We sell servo drives to machine builders, and they keep asking for a motor to go with the 1.5 kW one. I want an AC servo motor for direct drive of screws and belts: 3000 rpm rated, 5000 rpm at most, 4.77 N m rated and 14.3 N m peak, no brake. A contract manufacturer will build it, about 20,000 a year. Our drive is three-phase, 200 V class, and gives 9.5 A continuously and 28 A for a few seconds. The motor needs its own feedback, 20 bits a turn, with no battery to change.

It has to bolt into existing machines. That means the FF115 face: flange 100 mm square, pilot 95 h7 and 3 high, four 9 mm holes on a 115 circle for M8. The shaft is plain, 19 h6, with its tip 55 mm from the mounting face; customers clamp a coupling or pulley on it. Some will add a 20 x 35 x 7 oil seal, so leave a seat for it. The shaft must take 490 N sideways at the middle of its free length and 196 N endways. Behind the mounting face we have 180 mm. Motors sit side by side, so no more than 110 mm wide, and no more than 115 mm from the axis to the top of the connectors. Keep it under 5 kg, since some ride on a moving axis.

Customers already own the cables. Power is a four-pin circular receptacle, shell size 20, with an earth pin; feedback is a ten-pin JN2 receptacle. Both point up from the same side. These machines see coolant and hose-down in halls of up to 40 °C, so it should be IP67 everywhere except where the shaft comes out.

The designer's answer:

## What the ratings ask of the shaft and the winding

Rated torque is 1500 W / 314 rad/s = 4.77 N m, and the peak is three times that. The drive's 9.5 A and 28 A set the least torque per ampere. Its 200 V sets the most, since the motor must still reach 5000 rpm.

The 490 N acts 27.5 mm in front of the mounting face. With the front bearing's middle 14 mm behind that face and the rear one's 95 mm further back:

- rear bearing: 490 × 41.5 / 95 = 214 N
- front bearing: 490 + 214 = 704 N

The 180 mm of length is the tight limit. It has to hold flange, winding, two bearings and encoder.

## Choices that the 180 mm and the heat decide

| Question | Chosen | Alternative | Why it loses |
|---|---|---|---|
| Winding | one coil on each of 12 teeth, 10 poles; heads stand 8.7 mm past the core | coils spread over several slots | crossing heads need an estimated 20 mm at each end; 159.5 + 22.6 = 182 mm |
| Stator core | twelve T-shaped segments, wound open, then closed and welded | one-piece ring, needle-wound | the slot mouth is about 2.4 mm; a needle for 1.2 mm wire with 0.5 mm walls leaves 0.1 mm on each side |
| Body | extruded frame between two cast ends | one deep casting | 1° of draft over 98.5 mm takes 1.7 mm from a wall that is 5 mm at the flats |
| Bearings | front fixed, rear sliding | both fixed | aluminium outgrows steel by 95 × 11e-6 × 80 K = 0.08 mm |
| Encoder | own bearings, held by a tether | disc on the shaft, reader on the bracket | one count is 0.0001 mm at the track; 0.01 mm of bearing play is about 100 counts |

## Twelve coils, ten poles, 27 turns

The stator is 90 mm across with a 50 mm bore and a 56 mm stack. I estimate 0.55 mWb a pole; if one 7.5 mm tooth carries all of it, that is 1.3 T. Each phase has four coils of 27 turns in series:

- Torque: 1.5 × 5 pole pairs × 108 turns × 0.933 × 0.55 mWb × √2 = 0.59 N m/A. Rated torque takes 8.1 A, peak 24 A.
- Voltage between lines at 5000 rpm is about 178 V without load, which leaves at most √(200² − 178²) = 91 V for the inductive drop. A quarter more turns would give 222 V.

The wire is 1.2 mm, which gives 8.1 A / 1.13 mm² = 7.2 A/mm². That heat leaves through the frame, so the core is shrunk in with 0.1 mm of fit over a bonding resin. With the frame at 100 °C and the core at 110 °C the fit loses 0.071 mm of at least 0.089 mm and still grips, if the core's own tolerance, not set yet, takes less than 0.018 mm. Above that, the bond (1400 N m at 2 MPa) and a radial pin carry the torque.

Two moulded insulators and two film liners cover each tooth. They keep at least 2.5 mm along the surface from wire to iron.

The rotor carries two rows of ten magnets on a ten-sided core. Cogging repeats every 360 / 60 = 6°, so the rows are offset by 3°. At 5000 rpm a 7 g magnet pulls with 0.007 × 0.0225 × 524² = 43 N, only 0.13 MPa on its bond; that and a 0.3 mm aramid band hold it. That leaves 0.6 mm of air.

## Carrying 490 N on a 19 mm shaft

The front bearing is a 6204. Under the radial load alone it lasts (12.7 / 0.704)³ × 10⁶ / 180,000 = about 33,000 h at 3000 rpm; the endways load shortens that. A plate clamps its outer ring to a shoulder, and its inner ring sits between a collar and a circlip. The rear 6203 slides against a 70 N wave washer.

Nominal bending stress is highest at the front bearing, about 26 MPa: at the grinding undercut behind it, 19.1 N m acts on 19.6 mm. The circlip's groove sees 25 MPa. With the peak torque added, and three times as much at a groove's edge, it comes to about 93 MPa; steel C45 endures about 250 MPa in rotating bending.

Each end's spigot is cut in one chucking with its bearing seat, and it centres in a bore of the frame. Bearing and stator axes then agree to an estimated 0.03 mm, against 0.6 mm of air.

## Twenty bits behind a hot motor

A glass disc with 1024 lines, each period split 1024 times, gives 2²⁰ steps. Two further tracks tell the position within the turn, so no battery is needed.

The disc turns on a hub in two small bonded bearings. One M4 screw holds the hub on the shaft's stub. A flat spring tether stops the base from turning and gives way in the other directions, so bearing play and frame growth do not reach the 0.3 mm reading gap. The whole encoder is built and calibrated on the bench, which suits contract assembly.

## Two receptacles and the water

The power receptacle needs room for solder cups and lead bends below its flange, and right under the frame's wall lies the stator. So it stands in a box on top. Three leads of 1.5 mm² run to a keyed plug, which passes through a slot in the frame onto the stator's connection board. The earth lead has its own screw on bare metal. Each lead has a loop of slack, so the box can lie beside its seat while it is connected. Five thin wires join the feedback receptacle to the encoder board.

O-rings seal both spigots, squeezed from 1.5 to 1.15 mm. Flat gaskets seal box, encoder housing and lid. Metal stops set their squeeze: sleeves under the box, cast stops at housing and lid.

## Pieces at 20,000 a year

| Piece | Material | Process and what it asks |
|---|---|---|
| Frame | 6063-T6 | extruded; one section throughout, then bored |
| Front flange, rear bracket, encoder base | A380 | die-cast with draft, seats turned |
| Encoder housing, lid | A380 | die-cast; the lid needs no machining |
| Laminations, 1344 + 112 | M400-50A | stamped, baked into packs |
| Shaft | C45 | turned, seats ground |
| Retainer; tether | galvanised steel; spring steel 301 | stamped flat |
| End insulators | PPS-GF40 | moulded |
| Connector box | PBT-GF30 V0 | moulded |
| Slot liners | PET | hot-formed film |
| Coils | copper | wound on the tooth |
| Encoder hub | stainless 303 | turned |
| Connection and encoder boards | FR4 | etched |
| Gaskets | NBR | die-cut |

Bearings, magnets, receptacles, code disc, plugs, O-rings and screws are bought.

## Building it, and getting back in

1. Wind the segments, close and weld the ring, solder on the connection board, varnish and bake.
2. Shrink the frame on and pin it.
3. Press the rotor into the flange's bearing, guide it into the stator, and add the rear bracket.
4. Plug in and screw down the power box.
5. Fit the encoder.
6. Add housing, feedback receptacle and lid, then measure the encoder's zero against the phase voltages and store it on its board.

The encoder comes off as a unit after lid, harness plug, housing, hub screw and the tether's two screws in the bracket. Its zero must then be measured again.

## Against the brief

| Target | Verdict |
|---|---|
| 4.77 N m at 9.5 A, 14.3 N m at 28 A | 8.1 and 24 A calculated; heating and saturation to be tested |
| 3000 and 5000 rpm on 200 V | to be tested; 178 V at 5000 rpm without load |
| 20 bits, no battery | met in resolution; accuracy to be tested |
| 490 N and 196 N | shaft met by calculation, 93 MPa at a groove's edge against about 250 MPa; the retainer's clamp and the bearing's life under both loads to be tested |
| FF115 face, shaft, seal seat | met: 100 mm square, pilot 95 h7 × 3, four 9 mm holes on 115; 19 h6, tip at 55 mm; seat 35 × 7 mm |
| 180 mm behind the face | met, 159.5 mm |
| 110 mm wide | met, 100.2 mm over the label |
| 115 mm above the axis | met, 101 mm |
| 5 kg | met, 4.54 kg |
| Both receptacles, pointing up | met: shell size 20 with 4 pins, JN2 with 10; the pin order of your customers' cables is still to be confirmed |
| IP67 except at the shaft | to be tested |
| 40 °C halls | missed at the encoder board's connectors (below); the rest to be tested |

Trade-offs, and what they leave open:

- The frame leaves about 0.5 mm round an M8 socket head. Hexagon heads and plain washers do not fit. Do existing machines use them? If so, the frame's corners must be cut back further.
- Nothing squeezes the box gasket's four ears; sealant there has to keep out water that runs down the screws. If the IP67 test finds a leak, they need seals under their heads.
- The encoder board runs at an estimated 100 °C at rated load, so it needs parts graded for 125 °C. The JST GH connectors drawn there are rated only to 85 °C and must be replaced.
- There is no temperature sensor; overload protection rests on the drive. Please check that its trip can be set for this motor.

design.py (build123d, millimetres) builds the pieces and their assembly, and ends with product, the parts list, where each made piece names the folder of its shop programs. Its other words: bodies: what moves as one, the first standing still; joins: how the copies of a body hold; joints: a tree, each at 0 in the pose drawn; cables: drawn only; order: each copy with the way it comes from, and how far; show: about six seconds of the product at work; stands: false if it is held, hung or bolted down; mounted: what a wall, door or bench holds; in_place: wound, tied or threaded where it sits; yearly: how many are made in a year; spec: the ratings, loads, sizes and flows of such a product; drives: what moves each axis; tools: tool points with their payload; tolerances: datums, sizes and fits that matter, by piece. Part 1 of 3:

FILE: design.py
"""AC servo motor, 1.5 kW, 3000 rpm, 100 mm flange, no brake, 20-bit optical encoder.

The shaft points along +x, and x = 0 is the mounting face. Pieces that sit on the motor's axis are built
along their own z, which points to the shaft's tip; their x runs across the motor and their y is up.
"""

import functools
import math

from build123d import *


# ---------------------------------------------------------------- stations along the axis
X_TIP = 55
X_FRAME = -12  # joint of flange and frame
X_BRACKET = -110.5  # joint of frame and rear bracket
X_REAR = -115.5  # back of the rear bracket's plate
X_LID = -154.5  # joint of encoder housing and lid
X_END = -159.5
X_POWER = -84.5  # power receptacle
X_SIGNAL = -137.5  # encoder receptacle
X_FRONT_BEARING = -7  # front face of the fixed bearing
X_REAR_BEARING = -103  # front face of the floating bearing
X_STACK = -33.5  # front face of both cores
X_TETHER = -123.5  # top of the two posts that keep the encoder from turning
X_HUB = -124.5  # seat of the encoder hub
X_PAIR = -126.3  # front face of the encoder's own bearings

SIZE = 100  # across the flange and the frame
HALF = SIZE / 2
STOCK = 0.5  # on cast faces that are machined
GASKET_T, GASKET_SET = 1.5, 1.1  # under encoder housing and lid, free and squeezed to a stop cast beside it
BOX_GASKET_T, BOX_GASKET_SET = 2, 1.5  # 50 Shore; sheet, box and sleeves together stray by 0.35 at most
SIGNAL_GASKET_T, SIGNAL_GASKET_SET = 1, 0.8
CORD, CORD_GROOVE_W, CORD_GROOVE_DEEP = 1.5, 2.1, 1.15  # O-rings, drawn at their free size
SPIGOT_LONG, SPIGOT_PLAY, SPIGOT_LAND = 5.5, 0.02, 1.5  # both end brackets, js6 in bores of JS6: they centre the bearings in the stator
LEAD_IN = 0.5
MOULD_PLAY = 0.2  # where a moulding is located
DOWEL_D, DOWEL_PLAY, DOWEL_SPARE = 3, 0.1, 0.5  # ISO 2338 m6, pressed into a reamed hole of one piece and free in the other; depth to spare
REAM_STOCK, REAM_SHORT = 0.2, 1  # a reamed hole is drilled so much narrower and deeper
CLEAR = {2.5: 2.9, 3: 3.4, 4: 4.5}  # clearance holes by thread
PITCH = {2.5: 0.45, 3: 0.5, 4: 0.7}

# ---------------------------------------------------------------- bearings
FRONT_BEARING = (20, 47, 14, 28.6, 7.9)  # 6204: bore, outside, width, outside of the inner ring, ball
REAR_BEARING = (17, 40, 12, 24.4, 6.7)  # 6203
ENCODER_BEARING = (15, 24, 5, 17.9, 2.4)  # 6802, two as a matched pair with a light preload; both rings are bonded, since a press fit would raise it
JOURNAL_FIT = 0.01  # k5
FLOAT_PLAY = 0.02  # G6
RETAINER_OD, RETAINER_ID, RETAINER_T, RETAINER_NIP = 64, 42, 1.5, 0.2  # the fixed bearing's outer ring stands so far proud of its seat; the plate springs over it with 450 N or more
RETAINER_SCREW_R, RETAINER_LUG_D, RETAINER_THREAD, RETAINER_DRILLED = 28, 7, 7.2, 8.2
SHAFT_CLIP_T, SHAFT_CLIP_GROOVE, SHAFT_CLIP_SLOT = 1.2, 19, 1.3  # DIN 471 20 x 1.2
WAVE_OD, WAVE_ID, WAVE_T, WAVE_HIGH = 39.6, 33.2, 0.5, 1.9  # 3.55 high when free, 70 N as fitted
SHIM_OD, SHIM_ID, SHIM_T = 39.9, 28, 0.3  # DIN 988

# ---------------------------------------------------------------- front flange: IEC 60072 FF115, pilot 95 h7, for M8 bolts
BOLT_CIRCLE, BOLT_HOLE = 115, 9
ACROSS_CORNERS, CORNER_CHAMFER = 135, 0.8
EAR_T, EAR_DRAFT = 10, 1.2
EDGE_BREAK = 0.3  # on the mounting face's sides and both mouths of each mounting hole
PILOT_D, PILOT_HIGH = 95, 3
RECESS_D, RECESS_FLOOR = 86.5, -1.5
NOSE_D, NOSE_TOP = 43, 2.5
FACE_RIB_W, FACE_RIB_HIGH = 8, 1.5
SEAL_SEAT_D, SEAL_SEAT_FLOOR = 35, -4.5  # for the optional oil seal 20 x 35 x 7
TIE = (-29.5, 45)  # one of the four screws at each end of the frame
TIE_POCKET_W, TIE_POCKET_DEEP = 8.5, 5.5
FLANGE_WEB = -5  # inside face
FLANGE_HOLE_D, FLANGE_RELIEF_D = 30, 41
FLANGE_BOSS_D, FLANGE_BOSS_END = 55, X_FRONT_BEARING - FRONT_BEARING[2] + RETAINER_NIP
FLANGE_RIBS, FLANGE_RIB_T, FLANGE_RIB_END = 8, 2.5, -15
FRONT_SPIGOT_D = 88
MOAT_D, MOAT_RIM, MOAT_FLOOR, TIE_BOSS_D = 90.6, 2, -6, 11.5  # cored out under the frame's end

# ---------------------------------------------------------------- frame
RELIEF, RELIEF_BEVEL = 33.5, 4  # the corners give way to the mounting bolts: 0.5 or more all round a knurled ISO 4762 M8 head
GROOVES = [(17.5, 21, 45), (22.5, 26, 42.5), (27.5, 32, 39), (-20, -17.5, 45.5), (-26, -21.5, 43)]  # near side: from, to, root
EDGE_R = 0.5
FRAME_LONG = X_FRAME - X_BRACKET
SEAT_RELIEF = (1.5, 0.2)  # at the stator's shoulder
TIE_THREAD, TIE_DRILLED = 12.2, 13.6
BOX_SCREW = 19.8  # from the middle of the power receptacle, both ways
BOX_THREAD, BOX_DRILLED = 6.8, 7.7
EARTH_AT, EARTH_HOLE_DEEP = (-94, 17), 11  # through the wall behind the core, on a spot left bare of paint
PLUG_SLOT = (19, 5)  # the phase plug reaches the stator through it
STATOR_PIN_X, STATOR_PIN_UP, STATOR_PIN_LONG, STATOR_PIN_SUNK = -71, 5, 6, 0.5  # through the far side into a groove of the core
STATOR_PIN_FIT = 0.02  # its hole is reamed so much under size: the pin stays in and seals the wall when the frame is hot
DOWEL_AT, DOWEL_LONG, DOWEL_IN = (-18, -46), 8, 5  # clocks the rear bracket
RATING_LABEL, RATING_LABEL_X = (52, 32.5), -64.5
WARNING_SIDE, WARNING_R, WARNING_AT = 18, 1.8, (-20.5, 50.5)
LABEL_T = 0.2

# ---------------------------------------------------------------- rear bracket
PLATE_T = X_BRACKET - X_REAR
PLATE_NOTCH = 4
BRACKET_WEB = -2  # inside face
BRACKET_BOSS_D, BRACKET_BOSS_END, BRACKET_CUP_END = 47, 9, -9.5
BRACKET_RIBS, BRACKET_RIB_T, BRACKET_RIB_END = 6, 2.5, 2
BRACKET_HOLE_D, BRACKET_NECK_D = 17, 24.8
HOUSING_PILOT_D, HOUSING_PILOT_HIGH = 73.6, 2.8
HOUSING_KEY_W, HOUSING_KEY_TOP = 8, 41.3  # a tab on the pilot, which finds room only under the housing's pad
POST_D, POST_THREAD, POST_DRILLED = 7.4, 6.5, 7.5  # for the encoder's tether
SEAT_FLOOR = X_REAR_BEARING - REAR_BEARING[2] - WAVE_HIGH - SHIM_T - X_BRACKET

# ---------------------------------------------------------------- encoder housing and lid
HOUSING_LONG = X_REAR - X_LID - GASKET_SET
HOUSING_D, HOUSING_DRAFT = 79, 1  # at the lid
HOOD_D, HOOD_W = 83, 56  # the higher arc beside the pad
PAD_W, PAD_TOP = 27, 49
SIDE_RIB_W, SIDE_RIB_OUT = 8, 42
HOUSING_FOOT_D, HOUSING_FOOT_T = 94, 4  # the flange between the lugs
HOUSING_WALL, HOUSING_CORE_DRAFT = 3, 1.7
HOUSING_LIP_T, HOUSING_MOUTH_D = 3.5, 65
PAD_ROOM = [(22.2, 42.2), (13.6, 45)]  # width and top: under the receptacle's screws, and under its insert
LUG_AT, LUG_D, LUG_HIGH = (-39.5, 28), 7.5, 6.4
LID_SCREWS = [(-37.5, 0), (37.5, 0), (0, -37.5), (0, 43)]
LID_BOSS_D, LID_BOSS_LONG, LID_THREAD, LID_DRILLED = 7, 9, 6.1, 7.1
LID_T, LID_WALL, LID_LIP_HIGH = X_LID - X_END, 2.5, 2.8
LID_POCKET_D, LID_POCKET_DEEP = 5.6, 2.3
LID_GASKET_OD, LID_REBATE_D = 70.6, 74
SIGNAL_FLANGE, SIGNAL_FLANGE_T, SIGNAL_HOLES = 24, 3, 18  # JN2 receptacle
SIGNAL_BARREL_D, SIGNAL_TOP, SIGNAL_CUTOUT = 15.6, 60, 13
SIGNAL_CUTOUT_DEEP, SIGNAL_THREAD, SIGNAL_DRILLED = 9, 4.9, 5.6  # the screws' holes are blind
SIGNAL_PIN_PITCH, SIGNAL_CUPS, SIGNAL_RIM = 2.4, 41, 0.5

# ---------------------------------------------------------------- connector box and power receptacle
BOX_FOOT = HALF + BOX_GASKET_SET
BOX_HIGH = 85 - BOX_FOOT
BOX_ROWS = [(0, 24.8, 29), (5, 24.7, 28.9), (20.5, 24.3, 24.3), (BOX_HIGH, 24, 24)]  # height; to the sides and back; to the front
BOX_CORNER, BOX_EDGE = 4, 0.8
BOX_WALL, BOX_ROOF, BOX_POST_D = 2, 2.5, 7.4  # the posts end at the receptacle's seat, so that its flange passes below them
BOX_POCKET_D, BOX_POCKET_DEEP = 6.4, 1.5
BOX_WASHER_D, BOX_WASHER_T = 6, 0.5  # captive on each screw; it bears on sleeve and box alike
BOX_PEG_AT, BOX_PEG_D, BOX_PEG_IN, BOX_PEG_HOLE = (24.3, -10), 2.6, 2.5, 3.3  # the box seats one way only
SLEEVE_D, SLEEVE_BORE, SLEEVE_PLAY = 4, 3.2, 0.1  # they take the screws' force and set the gasket's squeeze
SLEEVE_LONG = BOX_GASKET_SET + BOX_HIGH - BOX_POCKET_DEEP
BOX_SEAT = BOX_HIGH - 9  # the receptacle's flange bears here
BOX_COLLAR_D, BOX_BOSS_D, BOX_PILOT_D = 37.5, 6.4, 2.5
BOX_LEAD, BOX_LEAD_ANGLE, BOX_LEAD_R = 1, 20, 0.3  # the O-ring's lead-in, ISO 3601-2; so short that a ring against the flange is still squeezed by a seventh
BOX_CORD_AT = 1.2  # the ring's middle, above the flange
POWER_D, POWER_PITCH, POWER_TOP = 31.75, 25.4 / 18, 101  # shell size 20, 1 1/4-18 UNEF
POWER_FLANGE, POWER_FLANGE_T, POWER_HOLES, POWER_CORNER = 38.1, 3, 29.4, 3  # the square flange of MS3102 and JL04V, shell size 20
POWER_BORE, POWER_PIN_D, POWER_PIN_AT, POWER_CUPS = 28, 2.4, 4, -7
POWER_RIB_AT, POWER_RIB, POWER_RIB_W = -0.5, 0.7, 2  # holds the insert in the shell, and each pin in the insert

# ---------------------------------------------------------------- stator
SLOTS, POLES = 12, 10
STATOR_D, STATOR_BORE, STACK, SHEET = 90, 50, 56, 0.5
LAYERS = round(STACK / SHEET)
# The frame is shrunk on over a bonding resin. Its seat is 90 JS6, which leaves a fit of 0.089 at least, and a frame at 100 C outgrows a core at 110 C by 0.071.
# Hotter still, the welded ring keeps its shape, and the bond (1400 N m at 2 MPa) and the pin (320 N at the 14.3 N m peak) hold it.
STATOR_FIT = 0.1
PIN_GROOVE_FLOOR = 43.3
TOOTH_W, YOKE_AT = 7.5, 39
YOKE_BEVEL = (1.2, 0.5)  # along the yoke and along the joint: the iron falls back from the liner's edge
SHOE_W, SHOE_TIP = 10.8, 25.5
SHOE_ROOT = SHOE_TIP + (SHOE_W - TOOTH_W) / 2
TONGUE_AT, TONGUE_R, TONGUE_PLAY = 42.7, 1, 0.02
WELD_NOTCH = 0.4  # the seam lies in it, below the rim and 4.5 from the liners
PEG_AT, PEG_SLOT, PEG_LONG = 41, (3.5, 2), 2
# From wire to iron it is 2.75 over the liner's ends, 3.3 round its tail and 2.6 at the yoke, before the varnish; 250 V ask for 2.5.
LINER_T, LINER_OVER, LINER_REACH, LINER_TAIL = 0.25, 2.5, 9.5, 3
LINER_LEAN = 22.5  # it is formed and trimmed at this angle to the tooth
SEPARATOR_T, SEPARATOR_FROM, SEPARATOR_TO, SEPARATOR_OVER = 0.5, 25.8, 39.8, 6  # between the two coils of each slot
SEPARATOR_FACE = 0.42  # off the slot's middle: the coil on whose side the wire steps is the fuller one
SADDLE_HIGH, CHEEK_HIGH, CHEEK_T, CHEEK_W, TIP_HIGH = 3.75, 9, 1.5, 19, 6.5
HORN_W, HORN_HIGH = 1.5, 1.5  # twelve horns centre the connection board by its rim
WIRE_D, WIRE_PITCH, WIRE_START, WIRE_TAIL, WIRE_HOLE = 1.2, 1.25, 28.1, 11.7, 1.5
WINDING = [range(0, 9), range(8, 0, -1), range(2, 9), range(8, 5, -1)]  # places along the tooth, layer by layer: 27 turns
RING_OD, RING_ID, BOARD_T = 83, 52.4, 1.6
X_RING = X_STACK - STACK - CHEEK_HIGH
PHASE_AT, PHASE_PITCH, TERMINAL_D, TERMINAL_HOLE = (0.75, 32.5), 5, 2, 2.2  # the middle pin of the header, between two coil ends
PHASE_W, PHASE_T, PHASE_HEADER_BACK, PHASE_HEADER_FACE, PHASE_PINS_OUT, PHASE_PLUG_LONG = 14.4, 4, 2, 3, 7.5, 16.5
X_LEADS = X_RING - BOARD_T - PHASE_T / 2  # the plane of the pins
LEAD_D = 2.2

# ---------------------------------------------------------------- rotor
SHAFT_D, CENTRE_HOLE_D = 19, 3.2  # h6, plain
COLLAR_D, CORE_SEAT_D, SHOULDER_D, NECK_D, STUB_D = 26, 22, 21.5, 16, 10
RING_FIT, CORE_PLAY, STUB_PLAY, X_STUB_END = 0.04, 0.04, 0.02, -133  # the balance rings grip; the core slides on over its key and is bonded
STUB_THREAD, STUB_DRILLED = 11, 13
KEY_W, KEY_SUNK, KEY_PROUD = 6, 3.5, 2.8  # DIN 6885 A 6 x 6
CORE_FLAT = 21.1
MAGNET_W, MAGNET_T, MAGNET_LONG, MAGNET_SKEW, NIB_HIGH = 12.4, 3, 27.6, 3, 0.7  # two rows leave 0.8 of the stack free
BAND_T = 0.3
BALANCE_D, BALANCE_T = 47, 3

# ---------------------------------------------------------------- encoder
# The encoder is a unit on bearings of its own. It rides on the shaft's stub, and a tether keeps it from turning,
# so that neither the play of the motor's bearings nor the frame's growth moves the disc against the detector.
HUB_BORE_DEEP, HUB_WEB, HUB_POCKET_D, HUB_CHAMFER = 9, 2.5, 8, 0.3
HUB_SHOULDER_D, HUB_SHOULDER_T, HUB_FLANGE_D, HUB_FLANGE_T, HUB_PILOT_HIGH = 17.5, 0.7, 22, 2, 1.6
DISC_D, DISC_BORE, DISC_T, TRACK_R = 39, 12, 1, 17.5
DISC_PLAY = 0.3  # room to centre the tracks within 0.003 as the hub turns in its bearings; the disc is then bonded
GAP_SHIM_OD, GAP_SHIM_T = 18, 0.3  # DIN 988, picked from 0.1 to 0.5 to set the reading gap
READING_GAP, DETECTOR_HIGH = 0.3, 0.9  # 1024 lines lie 0.107 apart; light that spreads by 2 degrees leaves 0.8 of their contrast
X_PAIR_BACK = X_PAIR - 2 * ENCODER_BEARING[2]
X_DISC = X_PAIR_BACK - HUB_SHOULDER_T - HUB_FLANGE_T - GAP_SHIM_T
X_BOARD = X_DISC - DISC_T - READING_GAP - DETECTOR_HIGH
TETHER_T, TETHER_HOLE_D, TETHER_PLATE_D, TETHER_EAR_D = 0.3, 28, 41, 6.5
LINK_W, LINK_END, LINK_ROOT, LINK_BAR_W = 1.5, 8, -13, 4  # two pairs of parallel links, square to each other: soft sideways and endways, stiff in twist
POST_SPREAD, FOOT_SPREAD = 31, 24  # of the links to the bracket, and of those to the base
X_BASE = X_TETHER - TETHER_T
BASE_HIGH = X_BASE - X_BOARD
BASE_NOSE, BASE_FLOOR, BASE_FLOOR_T, BASE_WALL = -1, -7.2, 2.5, 2.2
BASE_BOSS_D, BASE_HOLE_D, BASE_RING_D, BASE_POST_D, BOND_PLAY = 29, 21.5, 42, 6.8, 0.02
BASE_POST_R = math.hypot(LINK_END, FOOT_SPREAD)
FOOT_THREAD, FOOT_DRILLED, BOARD_THREAD, BOARD_DRILLED = 6.5, 7.3, 5.2, 6
BOARD_PIN_ANGLES, BOARD_PIN_D, BOARD_PIN_LONG, BOARD_PIN_IN, BOARD_PIN_HOLE = (125, 340), 2, 6, 4, 2.05
EMITTER_D, EMITTER_RIM_D, EMITTER_RIM_T, EMITTER_LONG, EMITTER_LEGS, EMITTER_PITCH = 4.7, 5.4, 0.4, 5.5, 3, 2.54  # TO-46
EMITTER_AT, EMITTER_SEAT, EMITTER_HOLE, EMITTER_POCKET, HOLDER_D, HOLDER_END = (0, -TRACK_R), -8.9, 4.8, 5.6, 8.5, -12
ENCODER_BOARD_D, BOARD_HOLE_D, BOARD_SCREW_HOLE = 57, 8, 2.7
HEADER_AT, EMITTER_HEADER_AT = 14, -22.5
HEADER_ENDS, HEADER_W, HEADER_HIGH, PLUG_HIGH, PLUG_GRIP, SIGNAL_PITCH = 4.5, 4.25, 4.05, 7.3, 0.04, 1.25  # JST GH


# ================================================================ patterns and outlines
def turned(point, angle):
    """A point in the plane, turned about the origin."""
    c, s = math.cos(math.radians(angle)), math.sin(math.radians(angle))
    return (point[0] * c - point[1] * s, point[0] * s + point[1] * c)


def pinwheel(point):
    return [turned(point, 90 * k) for k in range(4)]


def from_behind(points):
    return [(-x, y) for x, y in points]


def slope(angle):
    return math.tan(math.radians(angle))


FACE_HALF = HALF - EAR_T * slope(EAR_DRAFT)  # what the draft leaves of the mounting face
BOLTS = pinwheel(turned((BOLT_CIRCLE / 2, 0), 45))
TIES = pinwheel(TIE)
LUGS = pinwheel(LUG_AT)
RETAINER_SCREWS = pinwheel(turned((RETAINER_SCREW_R, 0), 45))
POSTS = [(side * POST_SPREAD, LINK_END) for side in (-1, 1)]
FEET = [(LINK_END, side * FOOT_SPREAD) for side in (-1, 1)]
BOARD_SCREWS = [*FEET, (-BASE_POST_R, 0)]
BOARD_PINS = [turned((BASE_POST_R, 0), angle) for angle in BOARD_PIN_ANGLES]
BOX_SCREWS = pinwheel((BOX_SCREW, BOX_SCREW))
POWER_SCREWS = pinwheel((POWER_HOLES / 2, POWER_HOLES / 2))
POWER_PINS = pinwheel((POWER_PIN_AT, POWER_PIN_AT))
SIGNAL_SCREWS = pinwheel((SIGNAL_HOLES / 2, SIGNAL_HOLES / 2))
SIGNAL_PINS = [(row * SIGNAL_PIN_PITCH * 0.87, (k - (3 - abs(row)) / 2) * SIGNAL_PIN_PITCH) for row in (-1, 0, 1) for k in range(4 - abs(row))]
TERMINALS = [(PHASE_AT[0] + k * PHASE_PITCH, PHASE_AT[1]) for k in (-1, 0, 1)]
TOOTH_ANGLES = [90 + 360 / SLOTS * k for k in range(SLOTS)]
SLOT_ANGLES = [angle + 180 / SLOTS for angle in TOOTH_ANGLES]
BASE = (Align.CENTER, Align.CENTER, Align.MIN)
HUNG = (Align.CENTER, Align.CENTER, Align.MAX)


def section(points):
    """A half section for revolving about z, from (radius, z) or (radius, z, corner radius)."""
    with BuildSketch(Plane.XZ) as half:
        Polygon(*[p[:2] for p in points], align=None)
        for r, z, corner in (p for p in points if len(p) == 3):
            fillet(half.vertices().sort_by_distance((r, z, 0))[0], corner)
    return half.sketch


def drafted(outline, z0, z1, angle):
    """An outline at z0, drawn in by the draft angle on its way to z1."""
    face = Pos(0, 0, z0) * outline.face()
    face = face if face.normal_at().Z * (z1 - z0) > 0 else -face
    return Solid.extrude_taper(face, (0, 0, z1 - z0), angle)


def tapped(thread, drilled):
    """A blind hole down from z = 0: the thread at its major diameter, the tap drill below it with its point."""
    d, deep = thread
    core = (d - PITCH[d]) / 2
    with BuildPart() as hole:
        revolve(section([(0, 0), (d / 2, 0), (d / 2, -deep), (core, -deep), (core, -drilled), (0, -drilled - core * slope(20))]), Axis.Z)
    return hole.part


def reamed(d, deep):
    """A blind hole down from z = 0, with the rest of its drilled hole and the drill's point below it."""
    core, drilled = (d - REAM_STOCK) / 2, deep + REAM_SHORT
    with BuildPart() as hole:
        revolve(section([(0, 0), (d / 2, 0), (d / 2, -deep), (core, -deep), (core, -drilled), (0, -drilled - core * slope(20))]), Axis.Z)
    return hole.part


def is_corner(sketch, vertex):
    """Whether two edges meet there; a circle's own seam is no corner."""
    return sum(edge.distance_to(vertex) < 1e-6 for edge in sketch.edges()) == 2


def round_corners(corners, radii):
    """For each inner corner of a line in space: where its bend begins, its middle, and where it ends."""
    bends = []
    for before, at, after, radius in zip(corners, corners[1:], corners[2:], radii):
        into, out = (at - before).normalized(), (after - at).normalized()
        half = math.radians(into.get_angle(out)) / 2
        reach = radius * math.tan(half)
        bends.append((at - into * reach, at + (out - into).normalized() * radius * (1 / math.cos(half) - 1), at + out * reach))
    return bends


def frame_outline(grooves=(), notch=HALF, inset=0):
    """The frame's section: a square with relieved corners, and grooves that are no deeper than notch."""
    corner = [(HALF, RELIEF), (RELIEF + RELIEF_BEVEL, RELIEF), (RELIEF, RELIEF + RELIEF_BEVEL), (RELIEF, HALF)]
    with BuildSketch() as outline:
        Polygon(*[turned((x - inset, y - inset), 90 * k) for k in range(4) for x, y in corner], align=None)
        for low, high, root in grooves:
            with PolarLocations(0, 2), Locations((-max(root, HALF - notch), low)):
                Rectangle(HALF, high - low, align=(Align.MAX, Align.MIN), mode=Mode.SUBTRACT)
        fillet(outline.vertices(), EDGE_R + inset / 2)
    return outline.sketch


def spigot_cut(d, face, way):
    """What the lathe takes round a spigot on the joint face: shoulder, O-ring groove, lead-in and end."""
    r = (d - SPIGOT_PLAY) / 2
    root, far = d / 2 - CORD_GROOVE_DEEP, SPIGOT_LAND + CORD_GROOVE_W
    line = [(SIZE, 0), (r, 0), (r, SPIGOT_LAND), (root, SPIGOT_LAND), (root, far), (r, far), (r, SPIGOT_LONG - LEAD_IN), (r - LEAD_IN, SPIGOT_LONG),
            (r - 5, SPIGOT_LONG), (r - 5, SPIGOT_LONG + 1), (SIZE, SPIGOT_LONG + 1)]
    return section([(radius, face + way * z) for radius, z in line])


# ================================================================ housing
@functools.cache
def flange_casting():
    """The front flange as it leaves the die, which parts behind the ears."""
    land, top = X_FRAME - STOCK, PILOT_HIGH + STOCK
    spigot, spigot_end = FRONT_SPIGOT_D / 2 + STOCK, land - SPIGOT_LONG
    seat, boss, boss_end = FRONT_BEARING[1] / 2, FLANGE_BOSS_D / 2, FLANGE_BOSS_END - STOCK
    clip = math.sqrt((ACROSS_CORNERS / 2) ** 2 - HALF**2)
    with BuildSketch() as plate:
        Polygon(*[turned(p, 90 * k) for k in range(4) for p in ((HALF, clip), (clip, HALF))], align=None)
    with BuildSketch() as pocket:
        with Locations((TIE[0], TIE[1] + 5)):
            SlotCenterToCenter(10, TIE_POCKET_W + 0.3, rotation=90)
    with BuildSketch() as face_rib:
        with Locations(((NOSE_D + RECESS_D) / 4, 0)):
            Rectangle((RECESS_D - NOSE_D) / 2 + 4, FACE_RIB_W)
    with BuildSketch() as back_rib:
        with Locations((boss - 2, 0)):
            Rectangle(spigot - boss, FLANGE_RIB_T + 0.8, align=(Align.MIN, Align.CENTER))
    with BuildPart() as moat:
        add(drafted(frame_outline(inset=MOAT_RIM), land, MOAT_FLOOR, 3.5))
        for d, places in ((MOAT_D, [(0, 0)]), (TIE_BOSS_D, TIES)):
            with Locations(*[(x, y, land) for x, y in places]):
                Cone(d / 2, d / 2 + 0.4, MOAT_FLOOR - land, align=BASE, mode=Mode.SUBTRACT)
        fillet(moat.edges().group_by(Axis.Z)[-1], 0.6)
    with BuildPart() as casting:
        add(drafted(plate.sketch, -EAR_T, STOCK, EAR_DRAFT))
        add(drafted(frame_outline(), -EAR_T, land, 3))
        revolve(section([(0, top), (PILOT_D / 2 + 0.4, top), (PILOT_D / 2 + 0.6, 0), (spigot + 0.2, land), (spigot - 0.1, spigot_end), (0, spigot_end)]), Axis.Z)
        # recess in front, pocket behind
        revolve(section([(0, top), (RECESS_D / 2, top), (RECESS_D / 2 - 0.5, RECESS_FLOOR, 1), (0, RECESS_FLOOR)]), Axis.Z, mode=Mode.SUBTRACT)
        revolve(section([(0, spigot_end), (spigot - 3.5, spigot_end), (spigot - 4.2, FLANGE_WEB, 1.5), (0, FLANGE_WEB)]), Axis.Z, mode=Mode.SUBTRACT)
        add(moat.part, mode=Mode.SUBTRACT)
        # nose, bearing boss and their ribs
        revolve(section([(0, NOSE_TOP), (NOSE_D / 2, NOSE_TOP, 0.8), (NOSE_D / 2 + 1, RECESS_FLOOR), (boss + 2.2, FLANGE_WEB), (boss + 0.7, FLANGE_WEB - 1.5),
                         (boss, boss_end), (0, boss_end)]), Axis.Z)
        with PolarLocations(0, 4, 45):
            add(drafted(face_rib.sketch, RECESS_FLOOR, RECESS_FLOOR + FACE_RIB_HIGH, 30))
        with PolarLocations(0, FLANGE_RIBS):
            add(drafted(back_rib.sketch, FLANGE_WEB, FLANGE_RIB_END, 3))
        with Locations(*[(x, y, boss_end) for x, y in RETAINER_SCREWS]):
            Cone(RETAINER_LUG_D / 2, RETAINER_LUG_D / 2 + 0.55, FLANGE_WEB - boss_end, align=BASE)
        # cored seats, with a web for the sprue between them
        revolve(section([(0, NOSE_TOP), (SEAL_SEAT_D / 2 - 0.3, NOSE_TOP), (SEAL_SEAT_D / 2 - 0.8, SEAL_SEAT_FLOOR + STOCK, 0.8), (0, SEAL_SEAT_FLOOR + STOCK)]), Axis.Z, mode=Mode.SUBTRACT)
        revolve(section([(0, boss_end), (seat - 0.25, boss_end), (seat - 1, X_FRONT_BEARING - STOCK, 0.8), (0, X_FRONT_BEARING - STOCK)]), Axis.Z, mode=Mode.SUBTRACT)
        with PolarLocations(0, 4):
            add(drafted(pocket.sketch, STOCK, -TIE_POCKET_DEEP, 4), mode=Mode.SUBTRACT)
        with Locations(*[(x, y, -EAR_T) for x, y in BOLTS]):
            Cone(BOLT_HOLE / 2 - 0.85, BOLT_HOLE / 2 - 0.25, EAR_T + STOCK, align=BASE, mode=Mode.SUBTRACT)
    return casting.part


def make_front_flange():
    pilot, seal, seat, hole = PILOT_D / 2, SEAL_SEAT_D / 2, FRONT_BEARING[1] / 2, FLANGE_HOLE_D / 2
    corner, lugs = ACROSS_CORNERS / 2, RETAINER_OD / 2 + 1
    with BuildPart() as flange:
        add(flange_casting())
        # mounting face with its chamfered corners, and pilot
        revolve(section([(corner + CORNER_CHAMFER, -2 * CORNER_CHAMFER), (corner - CORNER_CHAMFER, 0), (pilot, 0), (pilot, PILOT_HIGH - LEAD_IN), (pilot - LEAD_IN, PILOT_HIGH),
                         (0, PILOT_HIGH), (0, 5), (SIZE, 5)]), Axis.Z, mode=Mode.SUBTRACT)
        revolve(spigot_cut(FRONT_SPIGOT_D, X_FRAME, -1), Axis.Z, mode=Mode.SUBTRACT)
        # seal seat, shoulder, bearing seat and the face under the retainer
        revolve(section([(0, NOSE_TOP), (seal + LEAD_IN, NOSE_TOP), (seal, NOSE_TOP - LEAD_IN), (seal, SEAL_SEAT_FLOOR), (hole, SEAL_SEAT_FLOOR),
                         (hole, X_FRONT_BEARING + 0.5), (FLANGE_RELIEF_D / 2, X_FRONT_BEARING + 0.5), (FLANGE_RELIEF_D / 2, X_FRONT_BEARING),
                         (seat, X_FRONT_BEARING), (seat, FLANGE_BOSS_END + LEAD_IN), (seat + LEAD_IN, FLANGE_BOSS_END),
                         (lugs, FLANGE_BOSS_END), (lugs, FLANGE_BOSS_END - 1), (0, FLANGE_BOSS_END - 1)]), Axis.Z, mode=Mode.SUBTRACT)
        with Locations(*BOLTS), Locations((0, 0, 0), Location((0, 0, -EAR_T), (180, 0, 0))):
            CounterSinkHole(BOLT_HOLE / 2, BOLT_HOLE / 2 + EDGE_BREAK, EAR_T, 90)
        with PolarLocations(FACE_HALF, 4):
            Box(EDGE_BREAK * math.sqrt(2), SIZE, EDGE_BREAK * math.sqrt(2), rotation=(0, 45, 0), mode=Mode.SUBTRACT)
        with Locations(*TIES):
            Hole(CLEAR[4] / 2)
        with Locations(*[Location((x, y, FLANGE_BOSS_END), (180, 0, 0)) for x, y in RETAINER_SCREWS]):
            add(tapped((3, RETAINER_THREAD), RETAINER_DRILLED), mode=Mode.SUBTRACT)
    return flange.part


def make_bearing_retainer():
    with BuildPart() as retainer:
        with BuildSketch():
            Circle(RETAINER_OD / 2)
            Circle(RETAINER_ID / 2, mode=Mode.SUBTRACT)
            with Locations(*RETAINER_SCREWS):
                Circle(CLEAR[3] / 2, mode=Mode.SUBTRACT)
        extrude(amount=RETAINER_T)
    return retainer.part


def frame_top(x, y=0):
    """A place on the frame's top, in the frame's own coordinates, with z pointing out."""
    return Location((y, HALF, x - X_FRAME), (-90, 0, 0))


def stator_pin_mouth():
    """On the frame's far side, in the frame's own coordinates, with z pointing out."""
    return Location((HALF, STATOR_PIN_UP, STATOR_PIN_X - X_FRAME), (0, 90, 0))


def make_frame():
    front, bore, shoulder, (wide, relief) = FRONT_SPIGOT_D / 2, STATOR_D / 2, X_STACK - X_FRAME, SEAT_RELIEF
    with BuildPart() as frame:
        extrude(frame_outline(GROOVES), amount=FRAME_LONG, dir=(0, 0, -1))
        # register for the flange, and the stator's seat with its shoulder
        revolve(section([(0, 0), (front + LEAD_IN, 0), (front, -1.2), (front, shoulder), (bore + relief, shoulder), (bore + relief, shoulder - wide),
                         (bore, shoulder - wide), (bore, 1.2 - FRAME_LONG), (bore + LEAD_IN, -FRAME_LONG), (0, -FRAME_LONG)]), Axis.Z, mode=Mode.SUBTRACT)
        with Locations(*TIES), Locations((0, 0, 0), Location((0, 0, -FRAME_LONG), (180, 0, 0))):
            add(tapped((4, TIE_THREAD), TIE_DRILLED), mode=Mode.SUBTRACT)
        with Locations(*[frame_top(X_POWER + x, y) for x, y in BOX_SCREWS]):
            add(tapped((3, BOX_THREAD), BOX_DRILLED), mode=Mode.SUBTRACT)
        with Locations(frame_top(*EARTH_AT)):
            Cylinder(4 / 2, EARTH_HOLE_DEEP, align=HUNG, mode=Mode.SUBTRACT)
        with Locations(frame_top(X_POWER + BOX_PEG_AT[0], BOX_PEG_AT[1])):
            Cylinder(BOX_PEG_HOLE / 2, BOX_PEG_IN + DOWEL_SPARE, align=HUNG, mode=Mode.SUBTRACT)
        with BuildSketch(frame_top(X_LEADS, PHASE_AT[0])):
            SlotOverall(*PLUG_SLOT)
        extrude(amount=-10, mode=Mode.SUBTRACT)
        with Locations(stator_pin_mouth()):
            Cylinder((DOWEL_D - STATOR_PIN_FIT) / 2, 10, align=HUNG, mode=Mode.SUBTRACT)
        with Locations(Location((*DOWEL_AT, -FRAME_LONG), (180, 0, 0))):
            add(reamed(DOWEL_D, DOWEL_IN + DOWEL_SPARE), mode=Mode.SUBTRACT)
    return frame.part


@functools.cache
def bracket_casting():
    """The rear bracket as it leaves the die, which parts at the joint face."""
    spigot, spigot_end = STATOR_D / 2 + STOCK, SPIGOT_LONG + STOCK
    seat, boss, boss_end = REAR_BEARING[1] / 2, BRACKET_BOSS_D / 2, BRACKET_BOSS_END + STOCK
    post_end, ring, ring_end = X_TETHER - X_BRACKET - STOCK, HOUSING_PILOT_D / 2, -PLATE_T - HOUSING_PILOT_HIGH
    with BuildSketch() as rib:
        with Locations((boss - 2, 0)):
            Rectangle(spigot - boss, BRACKET_RIB_T + 0.4, align=(Align.MIN, Align.CENTER))
    with BuildSketch() as key:
        with Locations((0, HOUSING_KEY_TOP)):
            RectangleRounded(HOUSING_KEY_W, HOUSING_KEY_TOP - ring + 2, 1, align=(Align.CENTER, Align.MAX))
    with BuildPart() as casting:
        add(drafted(frame_outline(GROOVES, PLATE_NOTCH), STOCK, -PLATE_T, 2))
        revolve(section([(0, 0), (spigot + 0.2, 0), (spigot - 0.1, spigot_end), (0, spigot_end)]), Axis.Z)
        revolve(section([(0, spigot_end), (spigot - 3.5, spigot_end), (spigot - 4, BRACKET_WEB, 1), (0, BRACKET_WEB)]), Axis.Z, mode=Mode.SUBTRACT)
        # bearing boss in front; its cup, the housing's pilot and the tether's posts behind
        revolve(section([(0, boss_end), (boss, boss_end), (boss + 0.5, BRACKET_WEB + 1), (boss + 1.5, BRACKET_WEB), (boss + 2, -PLATE_T),
                         (boss + 0.3, -PLATE_T, 1), (boss, BRACKET_CUP_END, 1),
                         (BRACKET_NECK_D / 2 + 0.25, BRACKET_CUP_END), (BRACKET_NECK_D / 2, post_end), (0, post_end)]), Axis.Z)
        revolve(section([(ring, 1 - PLATE_T), (ring, -PLATE_T), (ring - 0.2, ring_end, 0.8), (ring - 2.2, ring_end, 0.8), (ring - 2.5, -PLATE_T, 0.8), (ring - 4, -PLATE_T)]), Axis.Z)
        with PolarLocations(0, BRACKET_RIBS):
            add(drafted(rib.sketch, BRACKET_WEB, BRACKET_RIB_END, 5))
        add(drafted(key.sketch, -PLATE_T, ring_end + 0.3, 5))
        with Locations(*[(x, y, -PLATE_T) for x, y in POSTS]):
            Cone(POST_D / 2 - 0.4, POST_D / 2, -PLATE_T - post_end, align=HUNG)
        revolve(section([(0, boss_end), (seat - 0.25, boss_end), (seat - 0.95, SEAT_FLOOR + STOCK, 0.8), (BRACKET_HOLE_D / 2 - 0.3, SEAT_FLOOR + STOCK),
                         (BRACKET_HOLE_D / 2 - 0.7, post_end + 3), (0, post_end + 3)]), Axis.Z, mode=Mode.SUBTRACT)
    return casting.part


def make_rear_bracket():
    seat, hole, back = (REAR_BEARING[1] + FLOAT_PLAY) / 2, BRACKET_HOLE_D / 2, X_TETHER - X_BRACKET
    with BuildPart() as bracket:
        add(bracket_casting())
        revolve(spigot_cut(STATOR_D, 0, 1), Axis.Z, mode=Mode.SUBTRACT)
        # bearing seat and shaft passage
        revolve(section([(0, BRACKET_BOSS_END + 1), (seat + 6, BRACKET_BOSS_END + 1), (seat + 6, BRACKET_BOSS_END), (seat + LEAD_IN, BRACKET_BOSS_END),
                         (seat, BRACKET_BOSS_END - LEAD_IN), (seat, SEAT_FLOOR), (hole, SEAT_FLOOR), (hole, back - 1), (0, back - 1)]), Axis.Z, mode=Mode.SUBTRACT)
        with Locations((0, 0, back)):  # the posts are faced
            Cylinder(HALF, 1, align=HUNG, mode=Mode.SUBTRACT)
        with Locations(DOWEL_AT):
            Hole((DOWEL_D + DOWEL_PLAY) / 2)
        with Locations(*TIES):
            Hole(CLEAR[4] / 2)
        with Locations(*LUGS):
            Hole(3 / 2)
        with Locations(*[Location((x, y, back), (180, 0, 0)) for x, y in POSTS]):
            add(tapped((3, POST_THREAD), POST_DRILLED), mode=Mode.SUBTRACT)
    return bracket.part


def housing_outline(grow=0, pad_top=PAD_TOP):
    """The encoder housing's outline at the lid, or grown all round by its draft."""
    with BuildSketch() as outline:
        Circle(HOOD_D / 2 + grow)
        Rectangle(HOOD_W + 2 * grow, HALF, align=(Align.CENTER, Align.MIN), mode=Mode.INTERSECT)
        Circle(HOUSING_D / 2 + grow)
        Rectangle(PAD_W + 2 * grow, pad_top + grow, align=(Align.CENTER, Align.MIN))
        with PolarLocations(0, 3, 180, 270):
            Rectangle(SIDE_RIB_OUT + grow, SIDE_RIB_W + 2 * grow, align=(Align.MIN, Align.CENTER))
        fillet(outline.vertices(), 0.45 + grow)
    return outline.sketch


HOUSING_GROW = HOUSING_LONG * slope(HOUSING_DRAFT)


def housing_room():
    """The inside of the encoder housing at its front face."""
    inset = HOUSING_WALL - HOUSING_GROW
    with BuildSketch() as room:
        Circle(HOOD_D / 2 - inset)
        Rectangle(HOOD_W - 2 * inset - 0.2, HALF, align=(Align.CENTER, Align.MIN), mode=Mode.INTERSECT)
        Circle(HOUSING_D / 2 - inset)
        for wide, top in PAD_ROOM:
            Rectangle(wide, top, align=(Align.CENTER, Align.MIN))
        fillet(room.vertices(), 1.3)
    return room.sketch


@functools.cache
def housing_casting():
    """The encoder housing as it leaves the die, which parts at its front face."""
    floor = HOUSING_LIP_T - HOUSING_LONG
    reach = math.hypot(*LUG_AT)
    with BuildSketch() as lug:
        with Locations((reach - 5, 0)):
            SlotCenterToCenter(10, LUG_D)
    with BuildSketch() as boss:
        with Locations((0.5, 0)):
            SlotCenterToCenter(1, LID_BOSS_D)
    with BuildPart() as casting:
        add(drafted(housing_outline(HOUSING_GROW, PAD_TOP + 0.2), 0, -HOUSING_LONG, HOUSING_DRAFT))
        revolve(section([(0, 0), (HOUSING_FOOT_D / 2, 0), (HOUSING_FOOT_D / 2 - 0.2, -HOUSING_FOOT_T, 0.8), (0, -HOUSING_FOOT_T)]), Axis.Z)
        with PolarLocations(0, 4, math.degrees(math.atan2(LUG_AT[1], LUG_AT[0]))):
            add(drafted(lug.sketch, 0, -LUG_HIGH, 2))
        with Locations(*LUGS):  # the feet stop the gasket's squeeze
            Cone(LUG_D / 2, LUG_D / 2 - 0.1, GASKET_SET, align=BASE)
            with Locations((0, 0, GASKET_SET)):
                Cone(CLEAR[3] / 2, CLEAR[3] / 2 + 0.45, LUG_HIGH + GASKET_SET, align=HUNG, mode=Mode.SUBTRACT)
        add(drafted(housing_room(), 0, floor, HOUSING_CORE_DRAFT), mode=Mode.SUBTRACT)
        with Locations(*[Location((x, y, 0), math.degrees(math.atan2(y, x))) for x, y in LID_SCREWS]):
            add(drafted(boss.sketch, floor, LID_BOSS_LONG - HOUSING_LONG, 4))
        with Locations((0, 0, floor)):
            Cone(HOUSING_MOUTH_D / 2 + 0.3, HOUSING_MOUTH_D / 2, HOUSING_LIP_T, align=HUNG, mode=Mode.SUBTRACT)
    return casting.part


def housing_pad():
    """The middle of the receptacle's pad, in the housing's own coordinates, with z pointing out."""
    return Location((0, PAD_TOP, X_SIGNAL - X_REAR + GASKET_SET), (-90, 0, 0))


def make_encoder_housing():
    with BuildPart() as housing:
        add(housing_casting())
        with Locations(housing_pad()):
            Box(SIZE, SIZE, 5, align=BASE, mode=Mode.SUBTRACT)
            Cylinder(SIGNAL_CUTOUT / 2, SIGNAL_CUTOUT_DEEP, align=HUNG, mode=Mode.SUBTRACT)
            with Locations(*SIGNAL_SCREWS):
                add(tapped((2.5, SIGNAL_THREAD), SIGNAL_DRILLED), mode=Mode.SUBTRACT)
        with Locations(*[Location((x, y, -HOUSING_LONG), (180, 0, 0)) for x, y in LID_SCREWS]):
            add(tapped((2.5, LID_THREAD), LID_DRILLED), mode=Mode.SUBTRACT)
    return housing.part


def make_encoder_lid():
    lip, floor = HOUSING_MOUTH_D / 2 - 0.1, LID_POCKET_DEEP - LID_T
    with BuildSketch() as notch:  # the upper screw lies in a notch that opens to the top
        with Locations((0, LID_SCREWS[-1][1] + 5)):
            SlotCenterToCenter(10, 9, rotation=90)
    with BuildPart() as lid:
        add(drafted(housing_outline(), 0, -LID_T, 2.5))
        Cone(LID_REBATE_D / 2, LID_REBATE_D / 2 + 0.1, GASKET_SET, align=HUNG, mode=Mode.SUBTRACT)  # the rim outside it stops the gasket's squeeze
        revolve(section([(0, -GASKET_SET), (lip, -GASKET_SET), (lip - 0.2, LID_LIP_HIGH, 0.6), (0, LID_LIP_HIGH)]), Axis.Z)
        revolve(section([(0, LID_LIP_HIGH), (lip - 2, LID_LIP_HIGH), (lip - 2.5, LID_WALL - LID_T, 1), (0, LID_WALL - LID_T)]), Axis.Z, mode=Mode.SUBTRACT)
        add(drafted(notch.sketch, -LID_T, floor, 6), mode=Mode.SUBTRACT)
        with Locations(*[(x, y, floor) for x, y in LID_SCREWS]):
            Cone(LID_POCKET_D / 2 + 0.25, LID_POCKET_D / 2, LID_POCKET_DEEP, align=HUNG, mode=Mode.SUBTRACT)
            Cone(CLEAR[2.5] / 2 + 0.2, CLEAR[2.5] / 2, -floor, align=BASE, mode=Mode.SUBTRACT)
    return lid.part


def box_outline(z, side, front, inset=0):
    with BuildSketch(Plane.XY.offset(z)) as outline:
        with Locations(((front - side) / 2, 0)):
            RectangleRounded(front + side - 2 * inset, 2 * (side - inset), BOX_CORNER - inset)
    return outline.sketch


def make_connector_box():
    """Stands on z = 0 about the receptacle's axis, its sloping front toward +x."""
    roof, bore, groove = BOX_HIGH - BOX_ROOF, POWER_D / 2 + 0.15, POWER_D / 2 + CORD_GROOVE_DEEP
    mouth = groove + 0.03 + BOX_LEAD * slope(BOX_LEAD_ANGLE)
    with BuildSketch() as rib:  # carries the peg, under the sloping front
        with Locations((BOX_PEG_AT[0] + 1.5, BOX_PEG_AT[1])):
            SlotCenterToCenter(3, BOX_PEG_D - 0.1)
    with BuildPart() as box:
        outside = loft([box_outline(*row) for row in BOX_ROWS], ruled=True)
        fillet(box.edges().group_by(Axis.Z)[-1], BOX_EDGE)
        loft([box_outline(min(z, roof), side, front, BOX_WALL) for z, side, front in BOX_ROWS], ruled=True, mode=Mode.SUBTRACT)
        add(drafted(rib.sketch, BOX_ROWS[2][0], 0, 0.55) & outside)
        with Locations(BOX_PEG_AT):
            Cone(BOX_PEG_D / 2 - 0.45, BOX_PEG_D / 2 - 0.25, BOX_GASKET_SET + BOX_PEG_IN, align=HUNG)
        # posts for the sleeves, collar and bosses for the receptacle
        with Locations((0, 0, BOX_SEAT)):
            with Locations(*BOX_SCREWS):
                Cone(BOX_POST_D / 2 - 0.1, BOX_POST_D / 2, roof - BOX_SEAT, align=BASE)
            Cone(BOX_COLLAR_D / 2, BOX_COLLAR_D / 2 + 0.15, roof - BOX_SEAT, align=BASE)
            with Locations(*POWER_SCREWS):
                Cone(BOX_BOSS_D / 2 + 0.4, BOX_BOSS_D / 2 + 0.5, roof - BOX_SEAT, align=BASE)
                Cone(BOX_PILOT_D / 2, BOX_PILOT_D / 2 - 0.08, 7.3, align=BASE, mode=Mode.SUBTRACT)
        # lead-in with both edges rounded, the O-ring's seat, and the receptacle's bore
        revolve(section([(0, BOX_SEAT - 1), (mouth + 2 * BOX_LEAD_R, BOX_SEAT - 1), (mouth + 2 * BOX_LEAD_R, BOX_SEAT), (mouth, BOX_SEAT, BOX_LEAD_R),
                         (groove + 0.03, BOX_SEAT + BOX_LEAD, BOX_LEAD_R), (groove, BOX_SEAT + CORD_GROOVE_W), (bore, BOX_SEAT + CORD_GROOVE_W),
                         (bore + 0.2, BOX_HIGH), (0, BOX_HIGH)]), Axis.Z, mode=Mode.SUBTRACT)
        with Locations(*[(x, y, BOX_HIGH) for x, y in BOX_SCREWS]):
            Cone((SLEEVE_D + SLEEVE_PLAY) / 2 + 0.08, (SLEEVE_D + SLEEVE_PLAY) / 2, BOX_HIGH - BOX_SEAT, align=HUNG, mode=Mode.SUBTRACT)
            Cone(BOX_POCKET_D / 2 - 0.05, BOX_POCKET_D / 2, BOX_POCKET_DEEP, align=HUNG, mode=Mode.SUBTRACT)
    return box.part


def make_box_sleeve():
    with BuildPart() as sleeve:
        Cylinder(SLEEVE_D / 2, SLEEVE_LONG, align=BASE)
        Hole(SLEEVE_BORE / 2)
    return sleeve.part


# ================================================================ gaskets and labels
def make_box_gasket():
    _, side, front = BOX_ROWS[0]
    with BuildPart() as gasket:
        with BuildSketch():
            add(box_outline(0, side, front, -0.4))
            with BuildSketch(mode=Mode.SUBTRACT) as window:
                add(box_outline(0, side, front, BOX_WALL + 0.4))
                with PolarLocations(0, 4), Locations((BOX_SCREW + 5, BOX_SCREW + 5)):
                    RectangleRounded(18.8, 18.8, 4.4, mode=Mode.SUBTRACT)
                fillet(window.vertices().filter_by(lambda v: max(abs(v.X), abs(v.Y)) > BOX_SCREW + 1), 0.5)
            with Locations(*BOX_SCREWS):  # its ears hug the sleeves' feet
                Circle((SLEEVE_D - 0.2) / 2, mode=Mode.SUBTRACT)
        extrude(amount=BOX_GASKET_T)
    return gasket.part


def make_housing_gasket():
    with BuildPart() as gasket:
        with BuildSketch():
            add(housing_outline(HOUSING_GROW + 0.1, PAD_TOP - HOUSING_GROW))
            add(housing_room(), mode=Mode.SUBTRACT)
        extrude(amount=GASKET_T)
    return gasket.part

def make_lid_gasket():
    with BuildPart() as gasket:
        with BuildSketch():
            Circle(LID_GASKET_OD / 2)
            Circle(HOUSING_MOUTH_D / 2, mode=Mode.SUBTRACT)
        extrude(amount=GASKET_T)
    return gasket.part


def make_rating_label():
    with BuildPart() as label:
        with BuildSketch():
            RectangleRounded(*RATING_LABEL, 0.5)
        extrude(amount=LABEL_T)
    return label.part


def make_warning_label():
    with BuildPart() as label:
        with BuildSketch() as triangle:
            RegularPolygon(WARNING_SIDE / math.sqrt(3), 3, rotation=90)
            fillet(triangle.vertices(), WARNING_R)
        extrude(amount=LABEL_T)
    return label.part


# ================================================================ stator: x runs out along the tooth
def make_stator_lamination():
    half = 180 / SLOTS
    bevel = [(YOKE_AT, YOKE_AT * slope(half) - YOKE_BEVEL[0]), turned((YOKE_AT / math.cos(math.radians(half)) + YOKE_BEVEL[1], 0), half)]
    side = [(SHOE_TIP - 5, SHOE_W / 2), (SHOE_TIP, SHOE_W / 2), (SHOE_ROOT, TOOTH_W / 2), (YOKE_AT, TOOTH_W / 2), *bevel, turned((HALF, 0), half)]
    with BuildPart() as lamination:
        with BuildSketch() as tee:
            Polygon(*[(x, -y) for x, y in side], *side[::-1], align=None)
            fillet(tee.vertices().filter_by(lambda v: abs(abs(v.Y) - TOOTH_W / 2) < 0.01), 2 * LINER_T)
            Circle((STATOR_D + STATOR_FIT) / 2, mode=Mode.INTERSECT)
            Circle(STATOR_BORE / 2, mode=Mode.SUBTRACT)
            fillet(tee.vertices().filter_by(lambda v: abs(abs(v.Y) - SHOE_W / 2) < 0.01), 0.3)
            with Locations(turned((TONGUE_AT, 0), half)):
                Circle(TONGUE_R - TONGUE_PLAY)
            with Locations(turned((TONGUE_AT, 0), -half)):
                Circle(TONGUE_R, mode=Mode.SUBTRACT)
            with PolarLocations((STATOR_D + STATOR_FIT) / 2, 2, -half, 4 * half):
                Circle(WELD_NOTCH, mode=Mode.SUBTRACT)
            with Locations((PEG_AT, 0)):
                SlotOverall(*PEG_SLOT, mode=Mode.SUBTRACT)
            with Locations((PIN_GROOVE_FLOOR, STATOR_PIN_UP)):  # the fixtures clock each segment by this groove, and the stator's pin enters one
                RectangleRounded(5, DOWEL_D + DOWEL_PLAY, 0.3, align=(Align.MIN, Align.CENTER), mode=Mode.SUBTRACT)
        extrude(amount=SHEET)
    return lamination.part


def make_end_insulator():
    """Stands on the core's end face, z = 0."""
    tip_w, inner = SHOE_W / 2 - 0.6, STATOR_BORE / 2 + 0.2
    with BuildSketch() as tip:
        side = [(inner, tip_w), (SHOE_TIP + 0.6, tip_w), (SHOE_ROOT, TOOTH_W / 2)]
        Polygon(*[(x, -y) for x, y in side], *side[::-1], align=None)
    with BuildSketch() as cheek:
        with Locations((YOKE_AT + CHEEK_T / 2, 0)):
            RectangleRounded(CHEEK_T, CHEEK_W, 0.4)
    with BuildSketch() as foot:
        with Locations((YOKE_AT + 0.5, 0)):
            Trapezoid(CHEEK_W - 1, 4, 50, rotation=-90, align=(Align.CENTER, Align.MIN))
    with BuildSketch() as rib:
        with Locations((YOKE_AT + 1, 0)):
            RectangleRounded(RING_OD / 2 + HORN_W - YOKE_AT - 0.6, HORN_W + 0.4, 0.5, align=(Align.MIN, Align.CENTER))
    with BuildSketch() as horn:
        with Locations(((RING_OD + MOULD_PLAY + HORN_W) / 2, 0)):
            RectangleRounded(HORN_W, HORN_W, 0.5)
    with BuildPart() as insulator:
        with BuildSketch(Plane.YZ.offset(SHOE_ROOT - 0.5)) as saddle:
            Rectangle(TOOTH_W, SADDLE_HIGH, align=(Align.CENTER, Align.MIN))
            fillet(saddle.vertices().group_by(Axis.Y)[-1], SADDLE_HIGH - LINER_OVER)
        extrude(amount=YOKE_AT - SHOE_ROOT + 1)
        add(drafted(tip.sketch, 0, TIP_HIGH, 1))
        add(drafted(cheek.sketch, 0, CHEEK_HIGH, 1))
        add(drafted(foot.sketch, 0, CHEEK_T, 2))
        add(drafted(rib.sketch, 0, CHEEK_HIGH, 1))
        add(drafted(horn.sketch, CHEEK_HIGH, CHEEK_HIGH + HORN_HIGH, 10))
        with BuildSketch():
            with Locations((PEG_AT, 0)):
                SlotOverall(PEG_SLOT[0] - MOULD_PLAY, PEG_SLOT[1] - MOULD_PLAY)
        extrude(amount=-PEG_LONG)
        chamfer(insulator.edges().group_by(Axis.Z)[0], 0.3)
    return insulator.part


def liner_face(t):
    """The line of the liner's section, t away from the iron."""
    wall, knee, lean = TOOTH_W / 2 + t, SHOE_ROOT + t * slope(22.5), (LINER_TAIL - t * slope(22.5)) / math.sqrt(2)
    return [(YOKE_AT - t, LINER_REACH + t / slope(LINER_LEAN)), (YOKE_AT - t, wall), (knee, wall), (knee - lean, wall + lean)]


def make_slot_liner():
    """Lines the yoke, one side of the tooth and the shoe; z = 0 is the middle of the core."""
    outer, inner = liner_face(0), liner_face(LINER_T)
    with BuildPart() as liner:
        with BuildSketch():
            with BuildLine():
                FilletPolyline(*outer, radius=2 * LINER_T)
                FilletPolyline(*inner, radius=LINER_T)
                Line(outer[0], inner[0])
                Line(outer[-1], inner[-1])
            make_face()
        extrude(amount=STACK / 2 + LINER_OVER, both=True)
    return liner.part


def make_phase_separator():
    """Lies flat: x runs out along the slot, y along the core."""
    with BuildPart() as separator:
        with BuildSketch():
            with Locations((SEPARATOR_FROM, 0)):
                RectangleRounded(SEPARATOR_TO - SEPARATOR_FROM, STACK + 2 * SEPARATOR_OVER, 2, align=(Align.MIN, Align.CENTER))
        extrude(amount=SEPARATOR_T)
    return separator.part


def coil_corners():
    """The wire's way round the tooth, as corners and their bend radii; z = 0 is the middle of the core.
    Both ends leave at the back. The wire steps to its next place on one long side, the outer layers first."""
    places = [(WIRE_START + WIRE_PITCH * k, layer) for layer, row in enumerate(WINDING) for k in row]
    side = lambda layer: TOOTH_W / 2 + LINER_T + WIRE_PITCH * (layer + 0.5)
    bend = lambda layer: SADDLE_HIGH - LINER_OVER + WIRE_PITCH * (layer + 0.5)
    end = lambda layer: STACK / 2 + LINER_OVER + bend(layer)
    stage = STACK / (2 * len(WINDING) - 1)
    places.append((places[-1][0] - WIRE_PITCH, places[-1][1]))
    corners, radii = [(places[0][0], -side(0), -STACK / 2 - WIRE_TAIL)], []
    for (x, layer), (next_x, next_layer) in zip(places, places[1:]):
        step = -STACK / 2 + stage * (layer + next_layer + 0.5)
        moves = [next_x] if next_x == x or next_layer == layer else [x, next_x]  # it climbs before it steps over a neighbour
        corners += [(x, -side(layer), end(layer)), (x, side(layer), end(layer))]
        for k, to in enumerate(moves):
            corners += [(*corners[-1][:2], step - k * stage + 3.5), (to, side(next_layer), step - k * stage - 3.5)]
        corners += [(next_x, side(next_layer), -end(next_layer)), (next_x, -side(next_layer), -end(next_layer))]
        radii += [bend(layer), bend(layer), *[4, 4] * len(moves), bend(next_layer), bend(next_layer)]
    corners[-2:] = [(*corners[-2][:2], -STACK / 2 - WIRE_TAIL)]
    return [Vector(c) for c in corners], radii[:-2]


def coil_ends():
    """Where the start and the finish of a coil come through the connection board, beside its tooth."""
    corners, _ = coil_corners()
    return [(c.X, c.Y) for c in (corners[0], corners[-1])]


def make_coil():
    corners, radii = coil_corners()
    with BuildPart() as coil:
        with BuildLine() as way:
            at = corners[0]
            for start, middle, end in round_corners(corners, radii):
                Line(at, start)
                ThreePointArc(start, middle, end)
                at = end
            Line(at, corners[-1])
        with BuildSketch(Plane(corners[0])):
            Circle(WIRE_D / 2)
        sweep(path=way.wire())
    return coil.part


def make_connection_board():
    with BuildPart() as board:
        with BuildSketch():
            Circle(RING_OD / 2)
            Circle(RING_ID / 2, mode=Mode.SUBTRACT)
            with Locations(*[turned(end, angle) for angle in TOOTH_ANGLES for end in coil_ends()]):
                Circle(WIRE_HOLE / 2, mode=Mode.SUBTRACT)
            with Locations(*TERMINALS):
                Circle(TERMINAL_HOLE / 2, mode=Mode.SUBTRACT)
        extrude(amount=BOARD_T)
    return board.part


# ================================================================ rotor
X_CORE_SEAT = X_STACK + BALANCE_T
SHAFT_STEPS = [  # diameter, and where it ends toward the back
    (SHAFT_D, PILOT_HIGH),
    (FRONT_BEARING[0] + JOURNAL_FIT, X_FRONT_BEARING - FRONT_BEARING[2]),
    (COLLAR_D, X_CORE_SEAT),
    (CORE_SEAT_D + RING_FIT, X_STACK - STACK - BALANCE_T - 1),
    (SHOULDER_D, X_REAR_BEARING),
    (REAR_BEARING[0] + JOURNAL_FIT, X_REAR_BEARING - REAR_BEARING[2] - 0.5),
    (NECK_D, X_HUB),
    (STUB_D - STUB_PLAY, X_STUB_END),
]
COLLAR = 2  # the largest step
SHAFT_CHAMFER = 0.5
UNDERCUT_W, UNDERCUT_DEEP = 1.3, 0.2  # where the wheel runs out at a shoulder
SHAFT_GROOVES = [  # root diameter, front flank, back flank
    (SHAFT_CLIP_GROOVE, X_FRONT_BEARING + SHAFT_CLIP_SLOT, X_FRONT_BEARING),
    (FRONT_BEARING[0] - 2 * UNDERCUT_DEEP, SHAFT_STEPS[1][1] + UNDERCUT_W, SHAFT_STEPS[1][1]),
    (CORE_SEAT_D - 2 * UNDERCUT_DEEP, X_CORE_SEAT, X_CORE_SEAT - UNDERCUT_W),
    (REAR_BEARING[0] - 2 * UNDERCUT_DEEP, X_REAR_BEARING, X_REAR_BEARING - UNDERCUT_W),
    (STUB_D - 2 * UNDERCUT_DEEP, X_HUB, X_HUB - UNDERCUT_W),
]
REAR_CENTRE_D = 4.8


def chamfer_foot(step, neighbour):
    """The diameter at which a step's chamfer begins: a low step is all chamfer."""
    d, lower = SHAFT_STEPS[step][0], SHAFT_STEPS[neighbour][0] if 0 <= neighbour < len(SHAFT_STEPS) else 0
    return lower if d - lower < 3 * SHAFT_CHAMFER else d - 2 * SHAFT_CHAMFER
